**Product**
A 3-inch ducted "cinewhoop": a small camera quadcopter flown through video goggles, close to people and furniture.

**Who needs it, and why**
- Pilots who film indoors and between trees. They bump into things, and they own more airframes than video sets.

**Volume and price**
- 6,000 a year.
- Airframe (all but motors, electronics and video set): at most €30 ex-works, tooling included.

**Size, mass and flight**
- Fits a 225 × 225 mm bag compartment.
- At most 250 g without battery.
- 15.2 V, 850 W at full throttle.
- Thrust at least 3.5 times take-off weight.
- 0.13 h (about 8 minutes) of gentle flight on the largest pack.

**Must fit**
- Packs: four cells, 660 to 1100 mAh, up to 125 g and 32 mm wide, XT30 plug, 12 mm straps. Plugging takes up to 30 N.
- Video transmitter: 33.5 × 33.5 × 13 mm, 8 W, M2 threads on a 25.5 mm square, USB-C in one edge.
- Camera: 20 mm wide, M2 threads 16 mm apart on each side.
- Two antennas with 3 mm stems and 45 mm leads.
- Optional satellite receiver, 12 × 14 mm, with a view of the sky, reached without tools.

**Use**
- Propellers guarded all round against contact from the side.
- The complete video set moves to another airframe in 10 seconds, by hand.
- The pilot can set the camera from level to at least 20° up.
- USB-C access to video and flight electronics without opening the craft.
- A spotter below can see it at dusk.

**Loads and environment**
- A 20 g knock with the largest pack: nothing comes loose.
- 0 to 40 °C, dry.

## Design

Coordinates: x aft, y to starboard, z up from the ground, origin between the rotors.

**What the brief asks of the structure**

- Weight: I aim at 220 g dry. An estimate piece by piece comes to 239 g, so I size for 239 + 125 = 364 g, or 3.57 N.
- Full thrust: I load each motor mount with 4 N.
- A 20 g knock (196 m/s²): the pack pulls 0.125 × 196 = 25 N. The video set with its housing, about 60 g, pulls 12 N.

**1. Rotors under the plate**

With 76 mm propellers on axes 108 mm apart sideways, 32 mm is free between the discs. If the propellers were on top, a 32 mm pack would fill that gap exactly. I hang the motors under the arms, and the top is free for pack and camera. Propeller screw heads end at z = 6.9, above the guard's rim at z = 6, and the feet reach z = 0.

Fore and aft, the axes are 89 mm apart. The 80 mm bores then leave 9 mm for a shared web. A square layout at 108 mm would still fit the bag, but it adds 19 mm of guard and body, which is only mass.

**2. A flat plate carries thrust, a moulding takes the knocks**

One nylon moulding for everything would be cheapest. But damp PA6 has a modulus near 1 GPa, against about 7 GPa for phenolic laminate, so an arm of the same section would sag seven times as far. I split the jobs.

- The top plate is 2.5 mm phenolic laminate. An arm is 11.4 mm wide at its root, 45 mm from the motor. Stress there is about 4 × 45 / 11 mm³ = 16 MPa, or 48 at the edge of the tie hole, against about 100 for this laminate.
- Sag is 4 × 45³ / (3 × 7000 × 13.8) = 1.3 mm.
- Carbon laminate would be several times stiffer. Its sheet price works against the €30 airframe, so I accept the sag.
- The guard is one PA6 moulding: four rings, electronics bay, nose cradle, bumper and tail. Walls are about 1.3 mm. Six M2 screws into heat-set inserts join it to the plate.

Blade tips run 2 mm from the rings and 1.3 mm from the body's side walls. At full thrust the arm tilts 0.042 rad, which moves the propeller about 0.7 mm outward, away from the body. It also lifts the outer blade tips by 1.3 + 38 × 0.042 = 2.9 mm, from z = 12 to 14.9. The rings end at z = 13.5 and would leave the tips bare by 1.4 mm, so a fence about 1.2 mm thick stands on the guard's outer edge, up to z = 16. It weighs some 2 g and runs from one horn of the bumper round to the other; beside the nose, where the tips hardly lift, there is none.

**3. Motors and power**

I buy 1505 outrunners of 3800 KV. They give 60 / (2π × 3800) = 2.5 mN m per ampere.

- The propeller needs an estimated 0.028 N m at 40,000 rpm for 3.8 N. The motor gives 0.035 N m at 14 A.
- In hover, torque is about 0.028 × 0.89 / 3.8 = 0.007 N m, against 0.02 N m rated.
- Four motors at their 14 A peak and 15.2 V draw 851 W. That is 56 A through a plug rated at 30 A, or 50 A in bursts of seconds. The controller reads the current and holds the throttle back.

The propellers are polycarbonate, moulded in two hands, and 1.2 mm thick outboard so that the mould fills.

**4. The video set is a nose that unplugs itself**

Thumbscrews and a cable plug would be simpler, but two screws and a small plug do not go with 10 seconds. The camera, transmitter and antennas therefore live in one nose module, which drops into a cradle between the front rings. Six spring pins in the cradle floor meet gold lands on a contact board in the nose. Two pairs carry the 12 V supply: 8 W / 12 V / 2 = 0.33 A a pin, against 2 A rated.

Two acetal catches hold it. Pinch, then lift.

- Each catch hangs on a 1.5 mm steel pin, 21.7 mm above its hook and 4.2 mm inboard of it. The hook therefore climbs at 11° as it swings out, and wedges the nose down.
- The same offset lets an upward pull try to open the catch. The set's centre of mass lies about 8 mm ahead of the hooks' front edge, and its heel bears on the floor 25 mm behind that edge, so 12 N becomes 12 × 33 / 25 = 16 N, or 8 N a catch: 8 × 4.2 = 34 N mm. The spring closes it with 7 N × 10.1 = 71 N mm, twice as much: 5.5 working turns give 2.3 N/mm, and it is squeezed by 3 mm. A softer one of 4 N would give 40 N mm, too close to 34 for a nose that could drop on someone.

The housing is a middle frame and two cheeks, all PC-ABS, because it must keep its fits beside a warm transmitter. Curved slots in the cheeks let the camera tilt from 0 to 25°, and four screws clamp it. Air enters through floor slots and side vents, and leaves by a 9 × 12.4 mm outlet at the back.

**5. Electronics behind the nose**

The control board, 36 mm across its flats, is turned 45° so that each edge faces one motor. It hangs from the plate on grommets. A 25 mm rear board carries the 12 V supply, the keyed sockets and a USB-C socket that opens through the belly.

- Three 24 AWG leads run under each arm, and two 16 AWG leads come from the plug.
- A silicone light strip is pressed into a groove in the guard's underside and shines 0.6 mm below the rim.
- The satellite receiver sits under a nylon tail cover, which is held by two toes and a thumb latch.

**6. Holding the pack**

The rear strap runs under the plate through a nylon guide on each side. The waist is full of electronics, so the front strap runs above the plate, through two raised loops of glass-filled nylon. Rubber pads 1.5 mm thick lift the pack off the flush screw heads.

**How each family is made at 6,000 a year**

- Guard, bottom plate, tail cover, plug holder, guides, loops, nose shells, catches and propellers: injection moulded. Printing would save the moulds but repeat its cost in every guard. Moulding asks for draft, even walls, and window edges that lean 3° where steel shuts on steel.
- Pads: moulded EPDM.
- Top plate: routed from sheet in one set-up, so every counterbore and countersink faces up.
- Catch springs: coiled from 0.5 mm stainless wire.
- Boards: etched and reflowed FR4.
- Bought: motors, video set, antenna sleeves, receivers, radio aerial, light strip, plug, spring pins, hinge pins, grommets, spacers, inserts, screws, nuts.

**Order of assembly, and service**

1. Fit each cheek with antenna, catch, hinge pin and spring. On the left cheek lay the frame, contact board, transmitter and camera, then close with the right cheek.
2. On the top plate fit loops, guides, plug with holder and motors. Solder the motor and battery leads to the control board on the bench, then screw it under the plate.
3. In the guard set ten inserts, then the light strip, spring pins, radio receiver and rear board.
4. Lower the plate on the guard and drive six screws. Push the plugs in from below.
5. Hook in the tail cover, close the bottom plate with four screws, stick on the pads and screw on the propellers.
6. Press the nose in until it clicks.

Propellers come off from below with two screws each.

**Check against the brief**

- Bag: met, 193 × 201 mm in 225 × 225 mm.
- Mass: not shown yet. I aim at 220 g, but the estimate of 239 g is too close to 250 g; the first craft must be weighed.
- 850 W: missed. The motors could take it, but the plug's 50 A in bursts is 760 W, and 30 A steady is 456 W. Question to the buyer: is 760 W in bursts enough, or may the packs carry a larger plug, such as the XT60? Even then full throttle takes 790 + 11 = 801 W by estimate, so 850 W also needs steeper propellers.
- Thrust: met in bursts, by estimate. The motors could lift 4 × 3.8 / 3.57 = 4.3 times the weight, and the plug's 50 A allows about 4.1 times, against 3.5; to be tested. At 30 A steady it is 2.9 times; the brief does not ask for full thrust without pause, and the motors, rated for 8 A steady, could not give it with a larger plug either.
- Flight time: to be tested, with no margin. At 3.8 N each the motors take an estimated 13 A, together 790 W. With 11 W for video and light, hover takes about 790 × (3.57 / 15.2)^1.5 + 11 = 101 W, and 80% of 16.7 Wh lasts 0.13 h. The receivers' 1 W, the flight controller and converter losses come on top, so mass must go: 220 g gives 0.14 h.
- Packs, straps, plug and video set: met. The loops leave 34.4 mm for the pack and 12.4 mm for a strap, and the nose has the video set's hole patterns. In the plug holder, 15 N a lip over 3.5 × 1.2 mm, at the plug's rounded end, is about 4 MPa, against some 20 in shear for damp nylon.
- Side guarding: not surely met. At full thrust the outer blade tips rise to 12 + 2.9 = 14.9, and the fence ends at z = 16. That sum holds the arm rigid at its root; the plate's bending between its screw columns must be added, and the fence raised if 1.1 mm is too little. A carbon plate would do without the fence, at a higher price. The rings are open above and below.
- Video swap in 10 s: two hand movements; to be timed.
- Camera tilt: met, 0 to 25°, against 20°.
- USB-C: met, through windows in roof and belly that take a 12.35 × 6.5 mm plug body.
- Satellite receiver: reached without tools, with only 1.2 mm of nylon above it. Its plug is behind the bottom plate's four screws, so fitting it takes a tool; if that too must go by hand, the lead needs a joint under the tail cover.
- Seen at dusk: to be tested.
- 20 g knock: the strap fittings hold by calculation: 12.5 N a side gives 12.5 × 12.7 / 8 / 1.56 = 13 MPa in a loop, against about 100, and 9 against 40 in a guide. So do the catches, whose springs close them with 71 N mm against the 34 that opens one. The price is a harder pinch, 7 to 8.5 N. The ring that takes the blow, 0.364 × 196 = 71 N, is to be tested. Lengthwise only friction holds the pack; the strap tension for that must be worked out.
- 0 to 40 °C: to be tested. The control board has no heat sink and relies on the air of flight; long running on the bench will overheat it. The flight controller therefore reads the board's temperature, warns the pilot in time and refuses to start the motors while it is hot; the limit is to be found by test. It does not stop them itself, because it cannot surely tell the bench from the air.
- €30 airframe: not costed. Moulding and the phenolic plate serve it, but pieces and moulds must be priced before release.

Other trade-offs: an arm with its motor resonates near 70 Hz, for which the flight controller gets a notch filter. The pack has no fuse, because a blown one would drop the craft; a stalled motor's controller shuts its own bridge, but only pulling the plug cuts off a short circuit in the control board or the battery leads. That hazard stays open: the buyer must say whether an unfused pack may fly near people.

The model that follows still has the XT30. The buyer's answer on the plug holds up its release, since the plate's opening and the plug holder depend on it, and, as an XT60 is wider, perhaps the guard's rear screw columns too.

design.py (build123d, millimetres) builds the pieces and their assembly, and ends with product, the parts list, where each made piece names the folder of its shop programs. Its other words: bodies: what moves as one, the first standing still; joins: how the copies of a body hold; joints: a tree, each at 0 in the pose drawn; after: joints that move first; holds_by: the pair that keeps a setting, or hand, or load; stops: copies that meet at the end of a range; springs: their two ends; cables: drawn only; order: each copy with the way it comes from, and how far; show: about six seconds of the product at work; comes_out: pulls right out; limbs: a latch, tab or flap that bends as part of its piece; yearly: how many are made in a year; spec: the ratings, loads, sizes and flows of such a product; turn: leaves its place by turning; drives: what moves each axis; tools: tool points with their payload; balances: it walks, flies, swims or balances. Part 1 of 3:

FILE: design.py
"""Three-inch guarded pusher quadcopter with a quick-release video nose. x aft, y to starboard, z up."""
import math
from functools import cache

from build123d import *


# ---- Fasteners: M2 throughout
THREAD, PITCH, CLEAR, PILOT = 2, 0.4, 2.2, 1.6
HEAD_D, HEAD_H, BORE_D, SUNK_D = 3.8, 1.2, 4.2, 4.5
INSERT_D, INSERT_H, LEAD_IN = 3, 3, 0.3  # an insert's root and its hole; the knurl, 3.4 across, melts into the wall
FILLED_PILOT, GAP = 1.7, 0.2  # pilot in glass-filled nylon; clearance round moulded pieces

# ---- Top plate; outlines are starboard halves of (x, y, corner radius)
MOTOR_X, MOTOR_Y, MOTOR_PCD, RELIEF_D = 44.5, 54, 9, 4.2  # the 9 mm M2 motor pattern
TOP, PLATE_T, EDGE_BREAK = 30, 2.5, 0.2
UNDER = TOP - PLATE_T
SPINE_Y, WAIST_Y = 15, 23.2
GUIDE_BAR = (31, 54.6, 10.5)  # from x, to x, inner y
ARM = [(6.3, WAIST_Y, 1.5), (33.5, 49.2, 3), (35.3, 55.8, 2), (41.4, 62, 1.5), (56, 58, 1.5), (54.4, 51.6, 1.5), (43.6, 45.3, 3)]
PLATE = [(-14.2, 10.6, 1.1), (-17.6, 10.6, 0.5), (-19.8, 12.8, 1.5), (-21.6, 12.8, 0.5), (-22.6, 17.4, 1.2), (-26.2, 17.4, 0.5), (-26.2, 27.6, 1.5), *[(-x, y, r) for x, y, r in ARM[::-1]], *ARM,
         (19.6, 20.1, 1.5), (24.7, SPINE_Y, 1.5), (GUIDE_BAR[0] - GAP, SPINE_Y), (GUIDE_BAR[0] - GAP, GUIDE_BAR[2] - GAP, 1.1), (GUIDE_BAR[1] + GAP, GUIDE_BAR[2] - GAP, 1.1),
         (GUIDE_BAR[1] + GAP, SPINE_Y), (62.6, SPINE_Y, 0.5), (65.8, 11.8, 1.5), (68.6, 11.8, 0.5)]
BOARD_X, BOARD_PITCH = 6.4, 25.5  # the 25.5 mm whoop board pattern
BOARD_ARM = BOARD_PITCH / math.sqrt(2)
BOARD_SCREWS = [(BOARD_X - BOARD_ARM, 0), (BOARD_X, -BOARD_ARM), (BOARD_X + BOARD_ARM, 0), (BOARD_X, BOARD_ARM)]
COLUMNS = [(-5.4, 18.4), (26, 8.4), (58, 7.8)]
GUIDE_SCREWS = [(28.4, 12.4), (57.1, 12.4)]
HOLDER_SCREW = (64.9, 8.6)
LOOP_SCREWS = [(-17.1, 21.1), (0.4, 19.9)]
TIE_HOLE, TIE_D = (18.3, 22.2), 1.2
PLUG_X, PLUG_L, PLUG_W, PLUG_H, PLUG_PITCH = 63.2, 10.2, 5.2, 9, 5  # XT30
GRIP_Z, GRIP_DEPTH = (21.7, 23.2), 0.6  # the grooves in the plug's grip

# ---- Guard
DRAFT, WALL = 1.5, 1.3
SHUT_OFF = 3  # degrees that a window's edge leans where its mould shuts steel on steel
RIM_Z, RING_TOP, BORE_R, RING_R, RING_EDGE = 6, 13.5, 40, 46.4, 0.8
FENCE_TOP = 16  # the outer blade tips rise to 14.9 at full thrust
WEB_Y, WEB_R, TAIL_WEB_X, TAIL_WEB_R, NECK_R = 85.5, 16, 84.2, 45, 8
BUMPER, CHIN_X = [(-96.8, 13), (-76.8, 32.4)], -99.2
# Duct wall round a rear rotor, from the spine toward the waist: angle, radius at the rim, flare, height of the crest
DUCT = [(0, 40.3, 2.6, 14), (15, 42.5, 2.2, 18), (30, 46, 2, 26), (45, 43.8, 3.2, 26), (60, 40.8, 4, 17), (75, 40, 3.4, 14), (90, 40, 2.8, 13.5), (105, 40, 2.9, 13.5), (120, 40, 3.6, 13.5),
        (135, 40, 4.2, 13.5), *[(a, 40, 4.4, 13.5) for a in range(150, 286, 15)], (300, 40.1, 4.2, 13.5), (315, 40.3, 3.7, 13.5), (330, 40.3, 3.2, 13.5), (345, 40.2, 2.8, 13.5)]
SIDE_Y, BODY_Y = 14.8, 25
RAMP = [(58, RING_TOP), (36, 16.6), (24.4, UNDER - 1)]  # (y, z) along the waist strut's back
WEB_POCKET = [(-6.2, 78.4, 0.4), (6.2, 78.4, 0.4), (1, 65.8, 0.4), (-1, 65.8, 0.4)]
TAIL_POCKET = [(71.4, 16.2, 0.7), (80.8, 16.2, 0.7), (80.8, 25.4, 0.7)]
POCKET_DEPTH = 1.4
FRONT_WINDOW = [(-87.4, 15.8, 0.4), (-64.6, 15.8, 0.4), (-73, 19, 30), (-78.3, 23.6, 0.4)]
CRADLE_RIB = [(-88.8, RIM_Z), (-68, RIM_Z), (-68, 14.1), (-78, 14.6, 30), (-88.8, 17.1)]
CRADLE_TOP, CRADLE_FLOOR, DECK_Z = 14, 8, 22.1
CHEEK_GATE_X, FRAME_GATE_X, GATE_RELIEF = -54, -58, 0.7  # the nose's gate scars lie under its keel, over reliefs and the air window in the cradle's floor
GROOVE_TOP, GROOVE_W, STRIP_W, STRIP_H = 10.4, 1.9, 2, 5  # the light strip is squeezed into its groove, and its shining edge stands 0.6 below the rim
COLUMN_D, BULKHEAD_X = 5.4, -16.1
TAIL_X, TAIL_END, TAIL_TOP, TAIL_FLOOR, SEAM_X = 69, 93.8, 32.2, 17, 75.5
TAIL_SEAM = [(SEAM_X, 36), (SEAM_X + 0.3, 28), (78.6, 24.5), (88.7, 24), (91, 20), (98, 20)]
TAIL_BEVEL_Y, TAIL_HEEL = 12.7, (93.6, 20)
LATCH_X, LATCH_T, LATCH_Y, LATCH_SLIT, LATCH_ROOT, LATCH_BARB, LATCH_SWING = 75.85, 1.35, 3.5, 1.4, 19.3, 0.8, 4.8
TOE_Y, TOE_W, TOE_FACE = 8.4, 1.6, [(91.7, 18.9), (92.4, 18.05)]  # the cover's toes lie under two dovetail ledges
DECK_SLOT, AERIAL_Y, AERIAL_L, AERIAL_D, AERIAL_Z = 5.6, 25, 54, 2.4, 8.6
GUIDE_X, GUIDE_LOW = (26, 62), 22.3
GUIDE_SIDE = [(GUIDE_X[0] + 0.15, GUIDE_LOW), (GUIDE_X[1] - 1.6, GUIDE_LOW, 2.4), (GUIDE_X[1], UNDER), (GUIDE_X[0], UNDER)]

# ---- Nose; side outlines are (x, z)
PLAY, NOSE_WALL = 0.25, 1.2
JOINT_Y, KEEL_Y, PANEL_Y, SHIELD_Y = 9.3, 12.1, 13.5, 14
CATCH_STOP = KEEL_Y - NOSE_WALL
NOSE_FRONT, NOSE_REAR, ROOF_Z = -90.6, -17.6, 47.6
SHOULDER_Z = CRADLE_TOP + 0.2
BROW, PEAK = (-76.8, 47), (-58, 51.6)
NOSE_SIDE = [(NOSE_FRONT, CRADLE_FLOOR, 0.8), (NOSE_REAR, CRADLE_FLOOR, 0.8), (NOSE_REAR, TOP + 0.4), (-15.6, 34.7), (-20.8, ROOF_Z, 0.4), (-52, ROOF_Z), (*PEAK, 0.4), (*BROW, 0.4), (NOSE_FRONT, 16.4)]
VTX_X, VTX_Z, VTX_SIZE, VTX_T, VTX_PITCH = -39, 29.5, 33.5, 13, 25.5
VTX_SCREWS = [(VTX_X + i * VTX_PITCH / 2, VTX_Z + k * VTX_PITCH / 2) for i, k in ((-1, 1), (1, 1), (1, -1))]
CAMERA_X, CAMERA_Z, CAMERA_W, CAMERA_HOLES, CAMERA_THREAD = -69, 26.3, 20, 16, 3.6
TILT, TILT_RANGE = 23, (0, 25)
NOSE_PINS, PIN_D = [(-87.4, 11.2), (-20.6, 11), (-66, 43)], 1.6
ANTENNA_ROOT, ANTENNA_LEAN, ANTENNA_SPLAY = (-41.7, 13.2, 39.2), 37.5, 37
STEM_D, STEM_IN, STEM_OUT, CAP_D, CAP_H = 3, 9, 23.8, 13.6, 17
SOCKET_D, SLEEVE_D, SLEEVE_BORE, SLEEVE_L = 4, 4.1, 2.6, 8  # stretched over the stem, the sleeve's wall is squeezed by a quarter in the socket
SEAT_DEPTH, COAX_HOLE, COAX_DEPTH = 10.8, 2.5, 11.8  # the socket's floor stops stem and sleeve, and lets the MHF plug through
BUTTON = [(-44.4, 17.2, 0.8), (-40.4, 17.2, 0.4), (-39.4, 19.6, 0.4), (-30.4, 19.6, 0.8), (-24.8, 23.2, 0.8), (-26.6, 28.2, 0.8), (-40.6, 28.2, 0.8)]
# Each catch hangs on a pin that lies inboard of its hook, so the hook climbs at 11 degrees as it swings out and wedges the nose down on its seat
HINGE_Y, HINGE_Z, HINGE_X, HINGE_L, HINGE_D, HINGE_SEAT = 8.4, 34, -40.8, 22, 1.5, 1.49
LUGS, KNUCKLES = [(-41, -38.8), (-26.8, -24.6)], [(-38.6, -36.2), (-29.4, -27)]
CATCH_SWING, CATCH_SPARE = 3.8, 0.9  # degrees inward, and outward past the seated hook
HOOK_X, HOOK_Z, HOOK_TIP, SNUG = (-43, -36.5), (10.2, 12.3), 13.1, 0.05
SPRING_AT, SPRING_D, SPRING_WIRE, SPRING_L, SPRING_FREE, SPRING_TURNS = (-34, 23.9), 4, 0.5, 7.5, 10.5, 5.5  # 7 to 8.5 N on the button
OUTLET_Y, OUTLET_Z = 4.5, (14.6, 27)  # the transmitter's cooling air leaves the nose's back for the bay
DOCK_X, DOCK_PITCH, DOCK_EAR = -27, 2, 8.4
CONTACT_L, CONTACT_W, CONTACT_T = 21.2, 11, 0.8

# ---- Motors 1505 and propellers
BELL_D, BELL_Z, SEAT_Z, STATOR_D, STATOR_Z, SLOTS, POLES = 19, (15.9, 23.2), 13.4, 15, (17.8, 22.8), 12, 14
SHAFT_D, SPIGOT_D, PROP_HOLES = 2, 1.5, 5  # T-mount: a 1.5 spigot between two M2 screws
BEARING_D, BEARING_H, BEARING_Z = 5, 2.5, (17, 23.4)
HUB_D, HUB_H = 11, 5.3
# Blade stations: radius, trailing edge, leading edge, their heights over the hub's underside, thickness, camber; the root flares into the hub, and the pitch is about 45
BLADE = [(3.5, -3.2, 3.2, 2, 3.6, 3.2, 0), (6.5, -3.8, 4, 1.3, 4.8, 2.3, 0.1), (10, -5, 5.3, 0.5, 5.8, 1.55, 0.3), (16, -5.7, 6.3, 0.4, 5.8, 1.3, 0.35), (23, -5.6, 6.4, 1.1, 4.9, 1.2, 0.35),
         (29, -5.4, 5.7, 1.6, 4.3, 1.2, 0.3), (34, -5.4, 4.4, 1.9, 3.9, 1.2, 0.25), (38.2, -5.4, 1.2, 2.2, 3.4, 1.2, 0.15)]
PROP_D, TRAILING_EDGE = 76, 0.2
# The aerofoil, from its trailing edge: share of the chord, share of the thickness; a round nose and a short tail, so that the mould fills
AEROFOIL = [(0.04, 0.55), (0.09, 0.86), (0.2, 0.98), (0.45, 1), (0.7, 1), (0.9, 0.95), (0.975, 0.65)]
# Rotor: x, y, sense seen from above, angle of a blade
ROTORS = {"front left": (-MOTOR_X, -MOTOR_Y, -1, 42), "front right": (-MOTOR_X, MOTOR_Y, 1, 118), "rear left": (MOTOR_X, -MOTOR_Y, 1, 12), "rear right": (MOTOR_X, MOTOR_Y, -1, 11)}

# ---- Small fittings
LOOP_X, LOOP_Y, LOOP_H = (-19.2, 3.2), (20.6, 23.2), 5
LOOP_GAP, STRAP_H = (-15, -2.3), 3.1  # between the feet, for a 12 mm strap
LOOP = [(LOOP_X[0], 19), (LOOP_GAP[0] - 0.1, 19), (-14, LOOP_Y[0]), (-3.4, LOOP_Y[0]), (-1.7, 17.2), (LOOP_X[1], 17.2), (LOOP_X[1], 20), (0.4, LOOP_Y[1]), (LOOP_X[0], LOOP_Y[1])]
PAD = [(-4.8, 5.5, 0.6), (-0.4, 5.2, 0.6), (2.1, 7.4), (16.1, 7.4), (20.4, 2.5), (36.7, 2.5), (38.2, 1.2), (45.4, 1.2, 0.6), (45.4, 3, 0.6), (42.7, 5.7), (24.6, 5.7), (18.1, 12.3), (0.1, 12.3), (-4.8, 7.4, 0.6)]
PAD_T, PAD_PITCH = 1.5, 1.8
BOTTOM_ARM = [(13.4, 21.8, 6), (10.4, 28, 20), (6.4, 40, 20), (4.2, 51, 2)]
BOTTOM = [(-57, 10, 2), (-52, SIDE_Y, 2), (-26, SIDE_Y, 8), *[(-x, y, r) for x, y, r in BOTTOM_ARM], *BOTTOM_ARM[::-1], (25, SIDE_Y, 8), (67, SIDE_Y, 4), (76, 23, 2), (80.6, 23, 2)]
BOTTOM_T = 1.3
BOARD_SIZE, BOARD_TIP, BOARD_T, BOARD_Z, BOARD_HOLE = 36, 21.6, 1.6, 17.7, 3  # across the flats; from the middle to a cut corner
GROMMET_D, GROMMET_LIP = 4.6, 1.2
# Places on the control board: (edge, along it, out from the middle); edges count anticlockwise from the rear right
PHASE_PITCH, PHASE_OUT = 4.4, 16.35
BATTERY_PADS, BATTERY_HOLE = [(3, 8.3, 14), (0, -8.3, 14)], 2.5  # plus, minus
LINK_AT = (1, 0, 7.6)
# The rear board and, from its middle, the sockets on its underside: place, pins
REAR_X, REAR_Z, REAR_L, REAR_W, REAR_T = 42, 15, 25, 25, 1.2
USB_X, BOOT_AT, REAR_SCREW_Y = 2.4, (-3.6, -8.4), 10
REAR_SOCKETS = {"link": ((-9.1, 3), 14), "light": ((-9.1, -9), 2), "video": ((-3.6, 0), 6), "radio": ((8.8, 6), 4), "satellite": ((8.8, -6), 4)}
SH_PITCH, SH_HEIGHT = 1, 4.25  # JST SH, top entry
CONTACT_X, SOCKET_PITCH = DOCK_X - 1.5, 1.5


# ---- Outlines and drafted bodies
def whole(half):
    """A starboard half and its mirror image as one outline."""
    return [*half, *[(x, -y, *r) for x, y, *r in half[::-1]]]


def both(*places):
    return [(x, side * y) for x, y in places for side in (-1, 1)]


def oblong(x0, x1, y0, y1, r=0):
    return [(x0, y0, r), (x1, y0, r), (x1, y1, r), (x0, y1, r)]


def outline(corners, inset=0):
    """The closed line through corners (u, v, radius), moved inward by inset."""
    at = [Vector(c[0], c[1]) for c in corners]
    hand = math.copysign(1, sum(a.cross(b).Z for a, b in zip(at, at[1:] + at[:1])))
    runs = []
    for k, corner in enumerate(corners):
        come, go = (at[k] - at[k - 1]).normalized(), (at[(k + 1) % len(at)] - at[k]).normalized()
        turn = math.atan2(come.cross(go).Z, come.dot(go))
        left = Vector(0, 0, 1).cross(come + go).normalized()
        tip = at[k] + left * (hand * inset / math.cos(turn / 2))
        if len(corner) > 2 and corner[2]:
            r = max(corner[2] - inset * hand * math.copysign(1, turn), 0.2)
            leg = r * math.tan(abs(turn) / 2)
            runs.append((tip - come * leg, tip + left * math.copysign(r / math.cos(turn / 2) - r, turn), tip + go * leg))
        else:
            runs.append((tip,))
    edges = []
    for run, after in zip(runs, runs[1:] + runs[:1]):
        edges += [Edge.make_three_point_arc(*run)] if len(run) == 3 else []
        edges.append(Edge.make_line(run[-1], after[0]))
    return Wire(edges)


def prism(corners, start, end, draft=DRAFT, inset=0, on=Plane.XY):
    """The outline at height start on a plane, drawn to height end and narrowing by the draft."""
    if not draft:
        return Solid.extrude(on.offset(start) * Face(outline(corners, inset)), on.z_dir * (end - start))
    lean = abs(end - start) * math.tan(math.radians(draft))
    return Solid.make_loft([on.offset(start) * outline(corners, inset), on.offset(end) * outline(corners, inset + lean)], ruled=True)


def sideways(corners, start, end, draft=DRAFT, inset=0):
    """A side outline (x, z) drawn toward port, from start to end off the middle plane."""
    return prism(corners, start, end, draft, inset, Plane.XZ)


def post(at, d, start, end, draft=0.0, on=Plane.XY):
    """A round boss or hole of diameter d at height start."""
    base = Plane(on.from_local_coords((*at, start)), z_dir=on.z_dir * math.copysign(1, end - start))
    height = abs(end - start)
    return Solid.make_cone(d / 2, d / 2 - height * math.tan(math.radians(draft)), height, base) if draft else Solid.make_cylinder(d / 2, height, base)


def bore(at, d, start, end, draft=0.0, on=Plane.XY):
    """A hole with a lead-in at its mouth."""
    return post(at, d, start, end, draft, on).fuse(post(at, d + 2 * LEAD_IN, start, start + math.copysign(1.5 * LEAD_IN, end - start), 45, on))


def facet(solid, corners, inset=0):
    """Cuts a port-side body back to the plane through three corners (x, distance off the middle, z)."""
    a, b, c = (Vector(x, -y, z) for x, y, z in corners)
    out = (b - a).cross(c - a).normalized()
    out = -out if out.Y > 0 else out
    return solid.split(Plane(a - out * inset, z_dir=out), Keep.BOTTOM)


def port(solid):
    return solid.mirror(Plane.XZ)


def pair(*solids):
    return [*solids, *map(port, solids)]


def mirrored(piece):
    with BuildPart() as other:
        add(port(piece))
    return other.part


# ---- Top plate
def motor_holes(x, y):
    return [(x + MOTOR_PCD / 2 * math.cos(k * math.pi / 2), y + MOTOR_PCD / 2 * math.sin(k * math.pi / 2)) for k in range(4)]


MOTOR_AXES = [rotor[:2] for rotor in ROTORS.values()]
MOTOR_SCREWS = [hole for axis in MOTOR_AXES for hole in motor_holes(*axis)]
BORED_HOLES = [*BOARD_SCREWS, *both(*COLUMNS, HOLDER_SCREW, *LOOP_SCREWS)]
PLUG = [(PLUG_X - PLUG_W / 2, -PLUG_L / 2, 0.9), (PLUG_X + PLUG_W / 2, -PLUG_L / 2, 0.9), (PLUG_X + PLUG_W / 2, PLUG_L / 2, 2.2), (PLUG_X - PLUG_W / 2, PLUG_L / 2, 2.2)]


def make_top_plate():
    with BuildPart() as plate:
        with BuildSketch(Plane.XY.offset(UNDER)):
            add(Face(outline(whole(PLATE))))
            add(Face(outline(PLUG, -GAP)), mode=Mode.SUBTRACT)
        extrude(amount=PLATE_T)
        chamfer(plate.faces().sort_by(Axis.Z)[-1].outer_wire().edges(), EDGE_BREAK)
        with Locations((0, 0, TOP)):
            with Locations(*MOTOR_AXES):
                Hole(RELIEF_D / 2)
            with Locations(*MOTOR_SCREWS):
                Hole(CLEAR / 2)
            with Locations(*both(TIE_HOLE)):
                Hole(TIE_D / 2)
            with Locations(*BORED_HOLES):
                CounterBoreHole(CLEAR / 2, BORE_D / 2, HEAD_H)
            with Locations(*both(*GUIDE_SCREWS)):
                CounterSinkHole(CLEAR / 2, SUNK_D / 2, counter_sink_angle=90)
    return plate.part


# ---- Guard
@cache
def guard_plan():
    """Four rings, the webs between them and the bumper, seen from above."""
    with BuildSketch() as plan:
        with Locations(*MOTOR_AXES):
            Circle(RING_R)
        Rectangle(2 * MOTOR_X, 2 * WEB_Y)
        add(Face(outline(whole([*BUMPER, (-MOTOR_X, MOTOR_Y), (TAIL_WEB_X, MOTOR_Y)]))))
        fillet([v for v in plan.vertices() if abs(abs(v.Y) - WEB_Y) < 0.01 and abs(v.X) < MOTOR_X], WEB_R)
        fillet([v for v in plan.vertices() if abs(v.X - TAIL_WEB_X) < 0.01 and abs(v.Y) < MOTOR_Y], TAIL_WEB_R)
        fillet([v for v in plan.vertices() if BUMPER[0][0] + 1 < v.X < BUMPER[1][0] and abs(v.Y) < BUMPER[1][1]], NECK_R)
        fillet(plan.vertices().group_by(Axis.X)[0], 7)
    return plan.wire()


def rim(start, end, low, high):
    """The guard's plan between two heights, moved inward by low and by high."""
    return Solid.make_loft([Pos(0, 0, z) * (guard_plan().offset_2d(-inset) if inset else guard_plan()) for z, inset in ((start, low), (end, high))], ruled=True)


def lean(height, draft=DRAFT):
    return height * math.tan(math.radians(draft))


def duct_radius(row, z):
    _, radius, flare, crest = row
    rise = max(z - RIM_Z, 0) / (crest - RIM_Z)
    return radius + lean(z - RIM_Z, 2) + flare * 1.7 * math.tanh(0.62 * rise ** 2.4)


@cache
def ducts():
    """The air way of each rotor: a bell mouth that climbs the waist strut."""
    levels = [RIM_Z - 1 + 1.5 * k for k in range(19)]
    rings = [[(MOTOR_X - duct_radius(row, z) * math.sin(math.radians(row[0])), MOTOR_Y - duct_radius(row, z) * math.cos(math.radians(row[0])), z) for row in DUCT[2:] + DUCT[:2]] for z in levels]
    rear = Solid.make_loft([Wire([Edge.make_spline(ring, periodic=True, parameters=list(range(len(DUCT) + 1)))]) for ring in rings])
    return pair(rear, rear.mirror(Plane.YZ))


def waist_ramp():
    with BuildPart() as ramp:
        with BuildSketch(Plane.YZ):
            with BuildLine():
                Spline(RAMP, tangents=[(-1, 0.02), (-0.5, 1)])
                Polyline(RAMP[-1], (20, RAMP[-1][1]), (20, RIM_Z + 1), (RAMP[0][0], RIM_Z + 1), RAMP[0])
            make_face()
        extrude(amount=18, both=True)
    return ramp.part


BODY = [(-88, SIDE_Y), (-26, SIDE_Y, 12), (-9, BODY_Y, 4), (9, BODY_Y, 4), (25, SIDE_Y, 12), (TAIL_X, SIDE_Y), (TAIL_END + 0.4, SIDE_Y - 0.5)]
TAIL_SIDE = [(TAIL_X - 0.1, UNDER), (TAIL_X + 0.1, TAIL_TOP, 0.6), (SEAM_X + 1, TAIL_TOP, 20), (91.6, 30.2, 3), (TAIL_END - 0.1, 19), (TAIL_END, 16.4), (88.4, 14.2), (TAIL_WEB_X + 0.2, RIM_Z)]


def tail_bevels(inset=0):
    """What the bevel round the tail's side edges takes away."""
    side = [(60, 0), (60, TAIL_TOP), *TAIL_SIDE[2:6], (TAIL_END, 0)]
    return pair(sideways(oblong(TAIL_X - 0.5, 100, 10, 40), TAIL_BEVEL_Y - inset - 0.4, SIDE_Y + 0.1 - inset, 0) - sideways(side, TAIL_BEVEL_Y - inset - 0.5, SIDE_Y + 0.2 - inset, 45, 0.7 * inset - 0.5))


@cache
def body_skin():
    """Cradle, electronics bay and tail as one solid."""
    side = [(-90, RIM_Z), (-90, CRADLE_TOP), (-28.6, CRADLE_TOP, 2), (-18.6, UNDER), *TAIL_SIDE]
    with BuildPart() as body:
        add(prism(whole(BODY), RIM_Z, TAIL_TOP + 1))
        add(sideways(side, -30, 30, 0), mode=Mode.INTERSECT)
        add(tail_bevels(), mode=Mode.SUBTRACT)
    return body.part


def above_seam(gap=0.0):
    """All that lies on the cover's side of the tail's seam."""
    return sideways([*TAIL_SEAM, (98, 36)], -20, 20, 0, gap)


def bumper():
    """Faceted horns that shield the camera."""
    with BuildPart() as horns:
        add(rim(RING_TOP - 2, 19, 0.25, 0.5))
        add(sideways([(-100, 10), (-100, 19), (-89, 19), (-85.6, 15.6), (-78, RING_TOP - 0.2), (-78, 10)], -24.4, 24.4, 0), mode=Mode.INTERSECT)
        add(prism([(-13.4, 19.1), (-9.4, 16), (9.4, 16), (13.4, 19.1)], -100, -70, 0, on=Plane.YZ), mode=Mode.SUBTRACT)
    return horns.part


def fence():
    """Stands on the guard's outer edge to shield the risen blade tips, and ends inside the bumper's horns."""
    start = RING_TOP - 1
    with BuildPart() as wall:
        add(rim(start, FENCE_TOP, 0.45, 0.6))
        add(rim(start, FENCE_TOP, 1.7, 1.6), mode=Mode.SUBTRACT)
        add(prism(oblong(-100, -80, -20, 20), 0, 20, 0), mode=Mode.SUBTRACT)
    return wall.part


def chin():
    with BuildPart() as block:
        add(Solid.make_loft([Pos(0, 0, z) * outline(whole(half)) for z, half in ((RIM_Z, [(CHIN_X, 9), (-96, 11.4)]), (7.2, [(CHIN_X + 0.05, 8.9), (-96, 11.2)]), (11.6, [(-96.7, 8), (-96, 9)]))], ruled=True))
        add(prism(oblong(-101, -97.6, -7, 7), 7.6, 12, -8), mode=Mode.SUBTRACT)
    return block.part


def strut_room():
    """Cores the waist strut from below."""
    stations = [(26.6, 9, 4, 20.4), (31, 7, 2.6, 17), (37, 4.8, 1.2, 14.2), (45, 3.2, 0.8, 12.2), (54, 2.6, 0.8, 11.6), (62, 3, 1, 11)]  # y, half width below and above, top
    return Solid.make_loft([Wire.make_polygon([(-low, y, RIM_Z - 1), (low, y, RIM_Z - 1), (high, y + 0.3 * (1 if y < 30 else -1), top), (-high, y + 0.3 * (1 if y < 30 else -1), top)]) for y, low, high, top in stations], ruled=True)


BAY = [(BULKHEAD_X - WALL - 0.3, 19.75), *BODY[2:5], (TAIL_WEB_X, SIDE_Y - 0.3)]
KEEL = [(NOSE_FRONT, JOINT_Y + 0.6), (NOSE_FRONT + 2.2, KEEL_Y), (NOSE_REAR - 2.6, KEEL_Y), (NOSE_REAR, JOINT_Y + 0.2)]


def hook_window():
    """The room under a catch's ledge; it widens downward on the three sides that open into the cradle."""
    low, top = RIM_Z - 1, HOOK_Z[1] + 0.03
    ring = lambda z, out, back: Pos(0, 0, z) * outline(oblong(HOOK_X[0] - 0.5 - out, HOOK_X[1] + 0.5 + out, KEEL_Y - 0.15 - out, HOOK_TIP + 0.45 + back, 0.5))
    return Solid.make_loft([ring(low, lean(top - low, SHUT_OFF), lean(top - low, 0.5)), ring(top, 0, 0)], ruled=True)


def air_notch():
    """Lets the transmitter's cooling air through the bulkhead."""
    return prism(oblong(NOSE_REAR - 0.5, BULKHEAD_X + 0.5, -OUTLET_Y - 0.1, OUTLET_Y + 0.1), OUTLET_Z[0] - 0.6, TOP, -SHUT_OFF)


@cache
def guard_rooms():
    """What the guard's underside is hollowed by."""
    groove = rim(RIM_Z - 1, GROOVE_TOP, WALL - 0.02, WALL + 0.08) - rim(RIM_Z - 1, GROOVE_TOP, WALL + GROOVE_W + 0.02, WALL + GROOVE_W - 0.08)
    with BuildPart() as bay:
        add(prism(whole(BAY), RIM_Z - 1, DECK_Z, inset=WALL + 0.1))
        add(pair(prism([(26.4, DECK_SLOT), (24.6, 7.4), (24.6, 20), (56.3, 20), (56.3, DECK_SLOT)], DECK_Z - WALL, DECK_Z + 1, -DRAFT)), mode=Mode.SUBTRACT)  # the battery leads drop in between these decks
        add(prism(oblong(SEAM_X + 1.5, 90, -20, 20), TAIL_FLOOR - WALL, DECK_Z + 1, -3), mode=Mode.SUBTRACT)
        add(prism(oblong(TAIL_X + WALL, SEAM_X + 0.95, -12, 12), DECK_Z - 1, TAIL_TOP - WALL - 1.2, 3))
        add(prism(oblong(TAIL_X + WALL + 0.6, SEAM_X + 0.4, -10.6, 10.6), TAIL_TOP - WALL - 1.3, TAIL_TOP - WALL, 3))
    rooms = [groove, bay.part, prism(oblong(TAIL_WEB_X + 0.2, TAIL_END - WALL - 0.3, -12.9, 12.9, 0.8), RIM_Z - 1, TAIL_FLOOR - WALL)]
    bores = [post((x, MOTOR_Y), 2 * BORE_R + 6.2, GROOVE_TOP, RIM_Z - 2, 15) for x in (-MOTOR_X, MOTOR_X)]
    webs = [[(-3, 65), (3, 65), (22, 86), (22, 96), (-22, 96), (-22, 86)], [(64, 14.8), (90, 14.8), (90, 38), (76, 38), (64, 20)]]
    rooms += pair(strut_room(), *[prism(web, RIM_Z - 1, RING_TOP - POCKET_DEPTH - WALL - 0.2).cut(*bores) & rim(RIM_Z - 2, GROOVE_TOP, WALL + 0.6, WALL + 0.8) for web in webs])
    rooms += pair(prism([(-24, 13.6), (-19.4, 13.6), (-17.9, 12.2), (-17.9, 18), (-24, 15)], RIM_Z - 1, 18, 0.8))
    rooms += pair(hook_window())
    (front, top), (rear, low) = TOE_FACE
    rooms += pair(prism(oblong(front - 0.7, rear + 0.1, TOE_Y - 1.4, TOE_Y + 1.4), RIM_Z - 1, top, 0.5) - sideways([*TOE_FACE, (rear + 1, low), (rear + 1, top + 1), (front, top + 1)], -20, 20, 0))
    rooms.append(prism(oblong(-AERIAL_D / 2 - 0.15, AERIAL_D / 2 + 0.15, 22, 66), RIM_Z - 1, AERIAL_Z + AERIAL_D / 2, 1))
    return rooms


def column(x, y):
    """A screw column, widest at the deck, and the rib that ties it to the wall."""
    low = RIM_Z if (x, y) != COLUMNS[1] else DECK_Z - WALL
    wall_y = 23.6 if x < 0 else SIDE_Y - 0.9
    rib = prism(oblong(x - 0.6, x + 0.6, y + 1.8, wall_y), DECK_Z, low if low > RIM_Z else RIM_Z + 2, 0.5)
    return [post((x, y), COLUMN_D, DECK_Z, low, 0.6), post((x, y), COLUMN_D, DECK_Z, UNDER, 1), rib]


def snug_ribs():
    """Upright ribs and the hooks' ledges, which take up the nose's play in its cradle."""
    rib = lambda face, way, low, top: [(face + way * SNUG, low), (face + way * 0.9, low), (face + way * 0.9, top), (face + way * 0.45, top), (face + way * SNUG, top - 1)]
    foot = CRADLE_FLOOR - 0.1
    beside = [(-84.6, 1.2, foot, CRADLE_TOP), (-22.4, 1.2, foot, 22), (HOOK_X[0] - 1.4, HOOK_X[1] - HOOK_X[0] + 2.8, foot, CRADLE_TOP)]
    ends = [(NOSE_FRONT, -1, CRADLE_TOP), (NOSE_REAR, 1, UNDER - 0.5)]
    return pair(*[prism(rib(KEEL_Y, 1, low, top), x, x + length, 0, on=Plane.YZ) for x, length, low, top in beside], *[sideways(rib(x, way, foot, top), 6.4, 7.6, 0) for x, way, top in ends])


def rear_board_seats():
    """A screw boss and three ribs that hang from each deck."""
    seat, x = REAR_Z + REAR_T, REAR_X + USB_X
    ribs = [oblong(REAR_X + along - 0.6, REAR_X + along + 0.6, REAR_W / 2 - 1.5, SIDE_Y - 1) for along in (1.5 - REAR_L / 2, USB_X, REAR_L / 2 - 1.5)]
    return pair(post((x, REAR_SCREW_Y), 4.4, DECK_Z - 1, seat, 1), *[prism(rib, DECK_Z - 1, seat, 1) for rib in ribs])


REAR_SCREWS = both((REAR_X + USB_X, REAR_SCREW_Y))


@cache
def make_guard():
    with BuildPart() as guard:
        with BuildSketch(Plane.XY.offset(RIM_Z)):
            add(Face(guard_plan()))
        extrude(amount=RING_TOP - RIM_Z, taper=2)
        fillet(guard.faces().sort_by(Axis.Z)[-1].edges(), RING_EDGE)
        add(pair(waist_ramp()))
        add(pair(prism([(SIDE_Y - 0.6, RING_TOP - 0.1), (SIDE_Y + 0.7, RING_TOP - 0.1), (SIDE_Y - 0.2, RING_TOP + 0.15, 0.6), (SIDE_Y - 0.6, RING_TOP + 1.2)], 64, TAIL_WEB_X - 1, 0, on=Plane.YZ)))  # blend from web to tail
        add([bumper(), chin()])
        add(sideways([(-97.4, 11), (-89.2, 19.2), (-97.4, 19.2)], -30, 30, 0), mode=Mode.SUBTRACT)  # the bumper's sloping face
        add(ducts(), mode=Mode.SUBTRACT)
        add(fence())
        add(pair(*[prism(pocket, RING_TOP - POCKET_DEPTH, RING_TOP + 1, -12) for pocket in (WEB_POCKET, TAIL_POCKET)]), mode=Mode.SUBTRACT)
        add(pair(prism(FRONT_WINDOW, RIM_Z, 20, -9)), mode=Mode.SUBTRACT)
        add(body_skin() - above_seam(-0.05))
        add(pair(prism(oblong(-90, -60, SIDE_Y - 0.8, FRONT_WINDOW[0][1] + 0.05), RIM_Z, 18, 1) & sideways(CRADLE_RIB, -20, 0, 0)))
        add(pair(prism([(-7.6, 24.45), (7.6, 24.45), (6.2, WAIST_Y + GAP), (-6.2, WAIST_Y + GAP)], UNDER - 0.5, TOP, 1)))  # lips that locate the plate
        # Hollowed from above: cradle, bay, tail
        add(prism(whole(KEEL), CRADLE_FLOOR, TOP, -1, -PLAY), mode=Mode.SUBTRACT)
        add(prism(whole([KEEL[0], (NOSE_FRONT + 3.5, PANEL_Y), (-70, PANEL_Y)]), CRADLE_TOP, TOP, -1, -PLAY - 0.1), mode=Mode.SUBTRACT)
        add(prism(oblong(-83, -35, -7, 7, 3), RIM_Z, CRADLE_FLOOR, -3), mode=Mode.SUBTRACT)  # cooling air for the transmitter
        add(pair(prism(oblong(CHEEK_GATE_X - 3, CHEEK_GATE_X + 3, 6, JOINT_Y + 2, 0.8), CRADLE_FLOOR - GATE_RELIEF, CRADLE_FLOOR + 0.1, -3)), mode=Mode.SUBTRACT)
        add(prism(whole([*BAY[:-1], (64, SIDE_Y), (66.6, 12.9), (TAIL_X + 0.6, 12.9)]), DECK_Z, UNDER, -0.7, WALL + 0.45), mode=Mode.SUBTRACT)
        add(prism(oblong(SEAM_X + 0.2, TAIL_END - WALL - 0.1, -12.6, 12.6, 0.8), TAIL_FLOOR, TAIL_TOP - WALL - 1.4, -1), mode=Mode.SUBTRACT)
        add(snug_ribs())
        add(pair(prism(oblong(TOE_FACE[0][0], TAIL_END - 1, TOE_Y - 1.2, TOE_Y + 1.2), TOE_FACE[1][1], TAIL_HEEL[1] - 0.1, 1)))
        add(guard_rooms(), mode=Mode.SUBTRACT)
        add(air_notch(), mode=Mode.SUBTRACT)
        add([*pair(*[part for x, y in COLUMNS for part in column(x, y)]), *rear_board_seats()])
        add(pair(*[prism(oblong(BULKHEAD_X - 0.6, -14.4, 5.5, 10.3), DECK_Z, end, 0.6) for end in (TOP, 12)]))  # rails behind the nose
        # Notches for the strap guides and the motor wires
        add(pair(sideways(GUIDE_SIDE, 11.6, 17, 0, -PLAY)), mode=Mode.SUBTRACT)
        add(pair(*[prism([(s * 9.6, 27), (s * 8.6, 21), (s * 15.2, 14.6), (s * 22.2, 21)], UNDER - 2, TOP, -3) for s in (1, -1)]), mode=Mode.SUBTRACT)
        add(prism(oblong(71.6, 73.6, -7.8, 7.8, 0.9), TAIL_TOP - 0.4, TAIL_TOP + 1, -10), mode=Mode.SUBTRACT)
        add(prism(oblong(DOCK_X - 1.6, DOCK_X + 1.6, -6.3, 6.3, 0.4), RIM_Z, CRADLE_FLOOR, -1), mode=Mode.SUBTRACT)  # spring pins
        for x, y in both(*COLUMNS):
            add([bore((x, y), INSERT_D, UNDER, UNDER - INSERT_H - 1), post((x, y), CLEAR, DECK_Z, UNDER, -0.6), post((x, y), CLEAR, DECK_Z, RIM_Z, -0.6)], mode=Mode.SUBTRACT)
        add([bore(at, INSERT_D, RIM_Z, RIM_Z + INSERT_H + 1) for at in both(COLUMNS[0], COLUMNS[2])], mode=Mode.SUBTRACT)
        add([bore(at, PILOT, REAR_Z + REAR_T, DECK_Z - 0.8, 0.3) for at in REAR_SCREWS], mode=Mode.SUBTRACT)
        with Locations(*[(x, y, CRADLE_FLOOR) for x, y in both((DOCK_X, DOCK_EAR))]):
            CounterSinkHole(CLEAR / 2, SUNK_D / 2, depth=CRADLE_FLOOR - RIM_Z, counter_sink_angle=90)
    return guard.part


# ---- Tail cover
FINGER_POCKET = oblong(79.8, 96, -6.4, 6.4, 1)
FINGER_Z = 28.4
THUMB_X, THUMB_Z, BARB_Z = 79.2, (31.7, 32.7), TAIL_TOP - WALL - 0.05


@cache
def cover_room():
    roof = [(SEAM_X - 1, 10), (SEAM_X - 1, TAIL_TOP - 1.2), (SEAM_X + 1, TAIL_TOP - 1.2), (90.4, 29.2, 1.8), (TAIL_END - 1.2, 19), (TAIL_END - 1.2, 10)]
    across = [(-13, 10), (13, 10), (12.7, 28.2), (11.8, 31.4), (-11.8, 31.4), (-12.7, 28.2)]
    with BuildPart() as room:
        add(sideways(roof, -15, 15, 0))
        add(prism(across, 70, 100, 0, on=Plane.YZ), mode=Mode.INTERSECT)
        add(tail_bevels(0.9), mode=Mode.SUBTRACT)
        add(prism(FINGER_POCKET, FINGER_Z - 1.2, 35, -5, -1.1), mode=Mode.SUBTRACT)
    return room.part


def latch_slits():
    """They free the leaf, and widen toward the front, where the mould's slide leaves."""
    return pair(prism(oblong(LATCH_Y + 0.1, LATCH_Y + LATCH_SLIT - 0.1, LATCH_ROOT + 0.1, 35), FINGER_POCKET[0][0], SEAM_X - 5, -SHUT_OFF, on=Plane.YZ))


def latch():
    """A leaf that stands in a stirrup under the roof."""
    low, top = THUMB_Z
    back, foot, side = LATCH_X + LATCH_T, LATCH_ROOT - 1.8, LATCH_Y + LATCH_SLIT + 1.2
    leaf = [(LATCH_X + 0.1, LATCH_ROOT), (back, LATCH_ROOT), (back + 0.1, low), (THUMB_X - 0.85, low), (THUMB_X - 0.8, FINGER_Z + 0.5), (THUMB_X, FINGER_Z + 0.5), (THUMB_X, top), (LATCH_X, top),
            (LATCH_X, BARB_Z), (LATCH_X - LATCH_BARB, BARB_Z), (LATCH_X - LATCH_BARB, BARB_Z - 0.3), (LATCH_X, BARB_Z - 1.7)]
    with BuildPart() as spring:
        add(sideways([(LATCH_X + 0.1, foot), (back, foot), (back, LATCH_ROOT + 0.5), (back + 1.1, TAIL_TOP - 1), (LATCH_X, TAIL_TOP - 1), (LATCH_X + 0.1, LATCH_ROOT + 0.5)], -side, side, 0))
        add(prism(oblong(70, 90, -side, side), TAIL_TOP, foot, 0.5), mode=Mode.INTERSECT)
        add(prism(oblong(70, 90, -LATCH_Y - 0.5, LATCH_Y + 0.5), LATCH_ROOT, 35, 0), mode=Mode.SUBTRACT)
        add(sideways(leaf, -LATCH_Y - 0.5, LATCH_Y + 0.5, 0))
        add([sideways([(x - 0.3, top - 0.1), (x + 0.3, top - 0.1), (x + 0.15, top + 0.35), (x - 0.15, top + 0.35)], -LATCH_Y - 0.5, LATCH_Y + 0.5, 0) for x in [LATCH_X + 0.35 + 0.88 * k for k in range(4)]])
    return spring.part


def toe():
    """A rib down the rear wall whose foot hooks under a ledge."""
    (front, top), (rear, low) = TOE_FACE
    heel = TAIL_HEEL[1] + 0.05
    side = [(90.2, 29.4), (90.5, TAIL_FLOOR + 0.3), (front, TAIL_FLOOR + 0.3), (rear - 0.1, low - 0.3), (rear - 0.1, low + 0.05), (front - 0.1, top + 0.05), (front - 0.1, heel), (rear + 0.3, heel), (90.9, 29.4)]
    return sideways(side, -20, 0, 0) & prism(oblong(80, 100, TOE_Y - TOE_W / 2, TOE_Y + TOE_W / 2), TAIL_TOP, TAIL_FLOOR, 0.5)


def cover_guides():
    """Ribs that reach down inside the guard's walls and hold the cover sideways."""
    rib = [(11.2, 22.2), (12.1, 22.2), (12.6, 23), (12.62, 24.6), (13.2, 24.6), (13.2, 29), (11.8, 30.8), (11.1, 30.8)]
    return pair(*[prism(rib, x, x + 1, 0, on=Plane.YZ) for x in (79.4, 85.4)])


@cache
def make_tail_cover():
    with BuildPart() as cover:
        add(body_skin() & above_seam(0.05))
        add(cover_room(), mode=Mode.SUBTRACT)
        add(prism(FINGER_POCKET, FINGER_Z, 35, -5), mode=Mode.SUBTRACT)
        add(prism(FINGER_POCKET, TAIL_TOP - 0.8, TAIL_TOP + 0.5, -45).rotate(Axis((SEAM_X + 1, 0, TAIL_TOP), (0, 1, 0)), 7.5), mode=Mode.SUBTRACT)  # breaks the pocket's rim
        add(prism(oblong(SEAM_X - 2, FINGER_POCKET[0][0] + 0.5, -LATCH_Y - 0.5, LATCH_Y + 0.5), FINGER_Z, 35, 0), mode=Mode.SUBTRACT)
        add(prism(oblong(SEAM_X - 2, FINGER_POCKET[0][0], -LATCH_Y - 0.5, LATCH_Y + 0.5), LATCH_ROOT, 35, 0), mode=Mode.SUBTRACT)
        add([latch(), *pair(toe()), *cover_guides()])
        add(latch_slits(), mode=Mode.SUBTRACT)
    return cover.part


# ---- Bottom plate
BELLY = whole([(-34, 12.4, 2), (-22, 12.4, 2), (-10, 14, 2), (22, 10, 2)])
FEET = [oblong(-55.6, -51, -10, 10, 1.5), oblong(74.6, 79.2, -20, 20, 1.5)]


def side_feet(high, wall=0):
    """The feet under the waist struts, which slope up toward the belly; with a wall, their hollows."""
    sole = lambda z: oblong(-2.5 - lean(z, 5), 2.5 + lean(z, 5), 28 + wall - 1.6 * z, 43.6 + lean(z, 5), 1.6)
    return pair(Solid.make_loft([Pos(0, 0, z) * outline(sole(z), wall) for z in (wall, high)], ruled=True))


def bottom_rooms():
    return [prism(BELLY, RIM_Z + 1, 2.4, 12, 0.7), *[prism(foot, RIM_Z + 1, WALL, 3, WALL) for foot in FEET], *side_feet(RIM_Z + 1, WALL)]

def make_bottom_plate():
    with BuildPart() as plate:
        add(prism(whole(BOTTOM), RIM_Z, RIM_Z - BOTTOM_T, 3))
        add([prism(BELLY, RIM_Z - 1, 1.2, 12), *[prism(foot, RIM_Z - 1, 0, 5) for foot in FEET], *side_feet(RIM_Z - 1)])
        add(bottom_rooms(), mode=Mode.SUBTRACT)
        add([prism(oblong(x, x + 2, -7, 7, 0.9), RIM_Z, 0, -3) for x in (-47, -43, -39, 27, 31, 51, 63, 67)], mode=Mode.SUBTRACT)  # vents
        add([prism(oblong(x, x + 2, -7, 7, 0.9), 2.4, 0, -3) for x in range(-9, 16, 4)], mode=Mode.SUBTRACT)
        add(prism(oblong(REAR_X + USB_X - 3.75, REAR_X + USB_X + 3.75, -6.75, 6.75, 2), RIM_Z, 0, -3), mode=Mode.SUBTRACT)  # takes the largest USB-C overmould, 12.35 x 6.5
        add(post((REAR_X + BOOT_AT[0], BOOT_AT[1]), 1.8, RIM_Z, 0, -3), mode=Mode.SUBTRACT)  # a pin reaches the boot button
        add([post(at, CLEAR, RIM_Z, 0) for at in both(COLUMNS[0], COLUMNS[2])], mode=Mode.SUBTRACT)
    return plate.part


# ---- Nose frame
def lens_opening():
    half = [(7, 44.2), (11, 39.2), (11, 21.4), (8.4, 17.6)]
    return prism([*half, *[(-y, z) for y, z in half[::-1]]], -73.5, -96, -0.6, on=Plane.YZ)


FRAME_ROOM = [(-89.3, CRADLE_FLOOR + NOSE_WALL), (NOSE_REAR - 1.3, CRADLE_FLOOR + NOSE_WALL), (NOSE_REAR - 1.3, TOP + 0.7), (-17.9, 34.7), (-22.1, ROOF_Z - NOSE_WALL), (-54.4, ROOF_Z - NOSE_WALL),
              (-57, 48.8), (-59.2, 48.4), (-60.2, 45.7), (-63.4, 45.7), (-64.6, 44.6), (-76.4, 44.6), (-89.3, 16.2)]


def frame_top_cuts():
    """Transmitter window, brow scoop and the recess in the back."""
    window = whole([(-53, 5.6, 1), (-46.6, 5.6), (-45.5, 7.3), (-32.5, 7.3), (-31.4, 5.6), (-24.4, 5.6, 1)])  # takes the largest USB-C overmould, 12.35 x 6.5
    back = Solid.make_loft([Wire.make_polygon([(x, -y, z), (-10, -y, z), (-10, y, z), (x, y, z)]) for x, y, z in ((-17.6, 3.6, 37.5), (-22, 5.7, 49.4))], ruled=True)
    return [prism(window, ROOF_Z - 1.6, 56, -1), prism(oblong(-75.6, -61.4, -4.7, 4.7, 1), 47.1, 56, -14), back]


def frame_floor_cuts():
    """Window for the spring pins, and air slots."""
    return [prism(oblong(x - w, x + w, -y, y, 0.5), CRADLE_FLOOR + NOSE_WALL + 0.1, 4, -1) for x, w, y in ((DOCK_X, 1.6, 6.3), (-38, 1, 6), (-42, 1, 6), (-46, 1, 6), (-50, 1, 6))]


def frame_outlet():
    return prism(oblong(-OUTLET_Y, OUTLET_Y, *OUTLET_Z, 1), NOSE_REAR - 1.5, -10, -1, on=Plane.YZ)


def transmitter_seat(way, foot):
    """A rib whose slanted top takes a lower corner of the transmitter."""
    x, z = VTX_X + way * (VTX_SIZE / 2 - 0.65), VTX_Z - VTX_SIZE / 2 + 0.65
    return sideways([(x - way, foot), (x + way, foot), (x + way, z + 1), (x - way, z - 1)], 0, 5, 0.5)


def pin_bosses(d, start, end, draft):
    """The bosses for the pins between frame and cheeks; the two lower ones fill their corners, solid with floor and end wall."""
    *lower, upper = NOSE_PINS
    r, foot = d / 2, CRADLE_FLOOR + NOSE_WALL / 2
    walls = [(NOSE_FRONT + NOSE_WALL / 2, 1), (NOSE_REAR - NOSE_WALL / 2, -1)]
    corners = [[(wall, foot), (x + way * r, foot), (x + way * r, z + r, r), (wall, z + r)] for (x, z), (wall, way) in zip(lower, walls)]
    return [*[sideways(corner, start, end, draft) for corner in corners], post(upper, d, start, end, draft, Plane.XZ)]


@cache
def make_nose_frame():
    board_z = CRADLE_FLOOR + NOSE_WALL + CONTACT_T + 0.1
    with BuildPart() as frame:
        add(facet(sideways(NOSE_SIDE, 0, JOINT_Y, 0.6), [(BROW[0], 7, BROW[1]), (PEAK[0], 7, PEAK[1]), (BROW[0], JOINT_Y, BROW[1] - 1.6)]))
        add(sideways(FRAME_ROOM, 0, JOINT_Y, -0.6), mode=Mode.SUBTRACT)
        add(pin_bosses(4, 0, JOINT_Y, 0.6))
        for way, wall in ((1, 2.2), (-1, NOSE_WALL)):  # grooves for the contact board
            edge = CONTACT_X + way * (CONTACT_W / 2 + GAP)
            add(sideways([(edge + way * wall, 8.6), (edge + way * wall, board_z + 1), (edge - way * 0.8, board_z + 1), (edge - way * 0.8, board_z), (edge, board_z), (edge, 8.6)], 0, JOINT_Y, 0.5))
        add([transmitter_seat(-1, CRADLE_FLOOR + 0.6), transmitter_seat(1, board_z + 0.4)])
        add([bore(at, PIN_D + GAP, JOINT_Y, 0.8, 0.5, Plane.XZ) for at in NOSE_PINS], mode=Mode.SUBTRACT)
        mirror(about=Plane.XZ)
        add([lens_opening(), frame_outlet(), *frame_top_cuts(), *frame_floor_cuts()], mode=Mode.SUBTRACT)
    return frame.part


# ---- Nose cheeks, drawn for the port side
def antenna_place(side):
    x, y, z = ANTENNA_ROOT
    return Pos(x, side * y, z) * Rot(0, 0, side * ANTENNA_SPLAY) * Rot(0, ANTENNA_LEAN, 0)


def camera_hole(way, tilt):
    """Where the camera's upper (1) or lower (-1) screw stands at a tilt."""
    return CAMERA_X + way * CAMERA_HOLES / 2 * math.sin(math.radians(tilt)), CAMERA_Z + way * CAMERA_HOLES / 2 * math.cos(math.radians(tilt))


def tilt_slot(way, width, start, end):
    """The curved slot that a camera screw sweeps through."""
    low, high = TILT_RANGE
    spot = lambda tilt, out, on: Pos(CAMERA_X, -start, CAMERA_Z) * Rot(0, tilt + 90 - 90 * way, 0) * Pos(on, 0, CAMERA_HOLES / 2 + out)
    r, middle = width / 2, (low + high) / 2
    arcs = [[(low, r, 0), (middle, r, 0), (high, r, 0)], [(high, r, 0), (high, 0, r), (high, -r, 0)], [(high, -r, 0), (middle, -r, 0), (low, -r, 0)], [(low, -r, 0), (low, 0, -r), (low, r, 0)]]
    return Solid.extrude(Face(Wire([Edge.make_three_point_arc(*[spot(*point).position for point in arc]) for arc in arcs])), (0, start - end, 0))


PAN = [(NOSE_FRONT + 0.1, CRADLE_FLOOR + 0.1, 0.8), (NOSE_REAR - 0.1, CRADLE_FLOOR + 0.1, 0.8), (NOSE_REAR - 0.1, 31.6), (-83.6, 31.6), (NOSE_FRONT + 0.1, 16.4)]
CAMERA_PANEL = [(-88.6, SHOULDER_Z), (-54, SHOULDER_Z), (-54, 45.3), (-66, 45.3), (-74, 45.9), (-77.5, 45.2), (NOSE_FRONT + 0.15, 16.4)]
FRONT_CHEEK = [(-66.2, 45.4), (-54.4, 48.8), (-42.3, 38.7), (-31.6, 32), (-23, 30.5), (-23, 29.2), (-45.4, 29.2), (-50.8, SHOULDER_Z + 0.05), (-59, SHOULDER_Z + 0.05), (-54.6, 25), (-60.9, 35)]
REAR_CHEEK = [(-42.4, 36.6), (-36, ROOF_Z - 0.2), (-20.9, ROOF_Z - 0.2), (-15.75, 34.7), (-17.7, TOP + 0.4), (-34, TOP + 0.4)]
UPPER_FACET = [(-66, 11.9, 45.3), (-54.4, 11.8, 48.6), (-42.5, 17.1, 38.7)]
FLANK_FACET = [(-60.6, 16.2, 35), (-42.5, 17.1, 38.7), (-58.8, 13.9, 14.3)]
REAR_FACET = [(-21, JOINT_Y + 0.5, ROOF_Z), (-36, JOINT_Y + 0.5, ROOF_Z), (-16, 14.9, 34.8)]
BROW_FACET = [(-77, JOINT_Y + 0.6, 45.6), (-66, JOINT_Y + 0.6, 46.8), (-79, PANEL_Y, 39.6)]
TEMPLE = [(-74, 45), (-56, 45), (-56, 48.2), (-58.2, 49.7), (-74, 45.8)]
TEMPLE_FACET = [(-74, JOINT_Y + 1, 45.9), (-58, JOINT_Y + 1, 49.8), (-60, 11.2, 45.5)]
HOOD = [(-81.8, 37), (-80.5, 36.2), (-76, 45.4), (-77.6, 45.4)]
SHIELD = [(-79.9, 14.6), (-63.9, 14.6), (-60, 29), (-66.4, 38), (-73, 38.2), (-77, 33.2), (-75.2, 30.4), (-78, 29.6), (-77.2, 24.4)]
VENTS = [[(-76.6, 28.4), (-76.5, 26.9), (-68.4, 26.4), (-65.2, 27.1), (-64.8, 27.9)], [(-64.2, 24.2), (-62.8, 24.6), (-65.2, 15.8), (-67.4, 15.8)]]
SLOT_WEB = oblong(CAMERA_X - 4.4, CAMERA_X + 2, SHOULDER_Z, 17)  # ties the lower slot's boss to the ledge under it
CHIN_FACET = [(NOSE_FRONT, JOINT_Y + 0.5, 8), (NOSE_FRONT, JOINT_Y + 0.5, 17), (NOSE_FRONT + 2.3, KEEL_Y, 8)]
HEEL_FACET = [(NOSE_REAR, JOINT_Y + 0.1, 8), (NOSE_REAR, JOINT_Y + 0.1, 30), (NOSE_REAR - 2.7, KEEL_Y, 8)]


def cheek_block(corners, to, facets, inset=0):
    block = sideways(corners, JOINT_Y, to - inset, inset=inset)
    for corners in facets:
        block = facet(block, corners, inset)
    return block


@cache
def cheek_rooms():
    """The inside of a cheek."""
    front = [(-63.4, 43.8), (-55, 46.4), (-43.6, 37.8), (-37.6, 33.9), (-38, 32.8), (-46.2, 32.8), (-52.4, 15.5), (-57, 15.5), (-53.2, 25), (-59.4, 35.2)]
    inner = facet(facet(sideways(front, JOINT_Y, 17), UPPER_FACET, NOSE_WALL), FLANK_FACET, NOSE_WALL)
    with BuildPart() as room:
        add([cheek_block(PAN, KEEL_Y, [CHIN_FACET, HEEL_FACET], NOSE_WALL), cheek_block(CAMERA_PANEL, PANEL_Y, [BROW_FACET, CHIN_FACET], NOSE_WALL), cheek_block(REAR_CHEEK, 16.3, [REAR_FACET], NOSE_WALL), inner])
        add([sideways([(-58, 15.6), (-53, 15.6), (-49, 34), (-58, 37)], JOINT_Y, PANEL_Y - NOSE_WALL - 0.05), sideways([(-52, 30), (-26, 30), (-26, 37.4), (-39, 37.4), (-50, 35)], JOINT_Y, CATCH_STOP - 0.05),
             sideways([(-43, 32.9), (-34, 32.9), (-39, 37), (-43, 35)], JOINT_Y, 13.4)])
        add(sideways(oblong(CONTACT_X - CONTACT_W / 2 - 0.3, CONTACT_X + CONTACT_W / 2 + 0.3, CRADLE_FLOOR + NOSE_WALL - GAP, 11), JOINT_Y, CONTACT_L / 2 + GAP))
        add([post(at, 6.4, JOINT_Y, 20, -1, Plane.XZ) for at in VTX_SCREWS], mode=Mode.SUBTRACT)
        add(pin_bosses(3.4, JOINT_Y, 20, -1), mode=Mode.SUBTRACT)
        add([tilt_slot(way, 5.4, CAMERA_W / 2, 20) for way in (1, -1)], mode=Mode.SUBTRACT)
        add(sideways(SLOT_WEB, KEEL_Y - NOSE_WALL, 20, -1), mode=Mode.SUBTRACT)
        add([antenna_seat(JOINT_Y, 20, draft=-1), *hinge_lugs(JOINT_Y, 20)], mode=Mode.SUBTRACT)
    return room.part


def antenna_seat(start, end, span=(-SEAT_DEPTH, 2), width=6.4, draft=1):
    """A block that lies along the antenna's stem, as seen from the side."""
    low, high = [(antenna_place(-1) * Pos(0, 0, s)).position for s in span]
    across = Vector(high.Z - low.Z, 0, low.X - high.X).normalized() * width / 2
    return sideways([(p.X, p.Z) for p in (low - across, low + across, high + across, high - across)], start, end, draft)


def seat_coring():
    """Leaves the socket two closed rings, one at its mouth and one at its floor."""
    return antenna_seat(VTX_T / 2, 14.8, (-6.3, -4.1), 3.6)


def antenna_socket():
    """Drilled for the sleeve, and on through the floor for the lead."""
    cone = (SOCKET_D - COAX_HOLE) / 2 / math.tan(math.radians(59))
    with BuildPart() as socket:
        with BuildSketch(Plane.XZ):
            Polygon((0, -COAX_DEPTH), (COAX_HOLE / 2, -COAX_DEPTH), (COAX_HOLE / 2, -STEM_IN - cone), (SOCKET_D / 2, -STEM_IN), (SOCKET_D / 2, STEM_OUT), (0, STEM_OUT), align=None)
        revolve(axis=Axis.Z)
    return antenna_place(-1) * socket.part


def hinge_lugs(start, end):
    return [sideways(oblong(*lug, HINGE_Z - 3, HINGE_Z + 2), start, end, math.copysign(0.6, start - end)) for lug in LUGS]


def hinge_bore(d, start, end):
    return post((-HINGE_Y, HINGE_Z), d, start, end, on=Plane.YZ)


HOOK = oblong(*HOOK_X, *HOOK_Z)
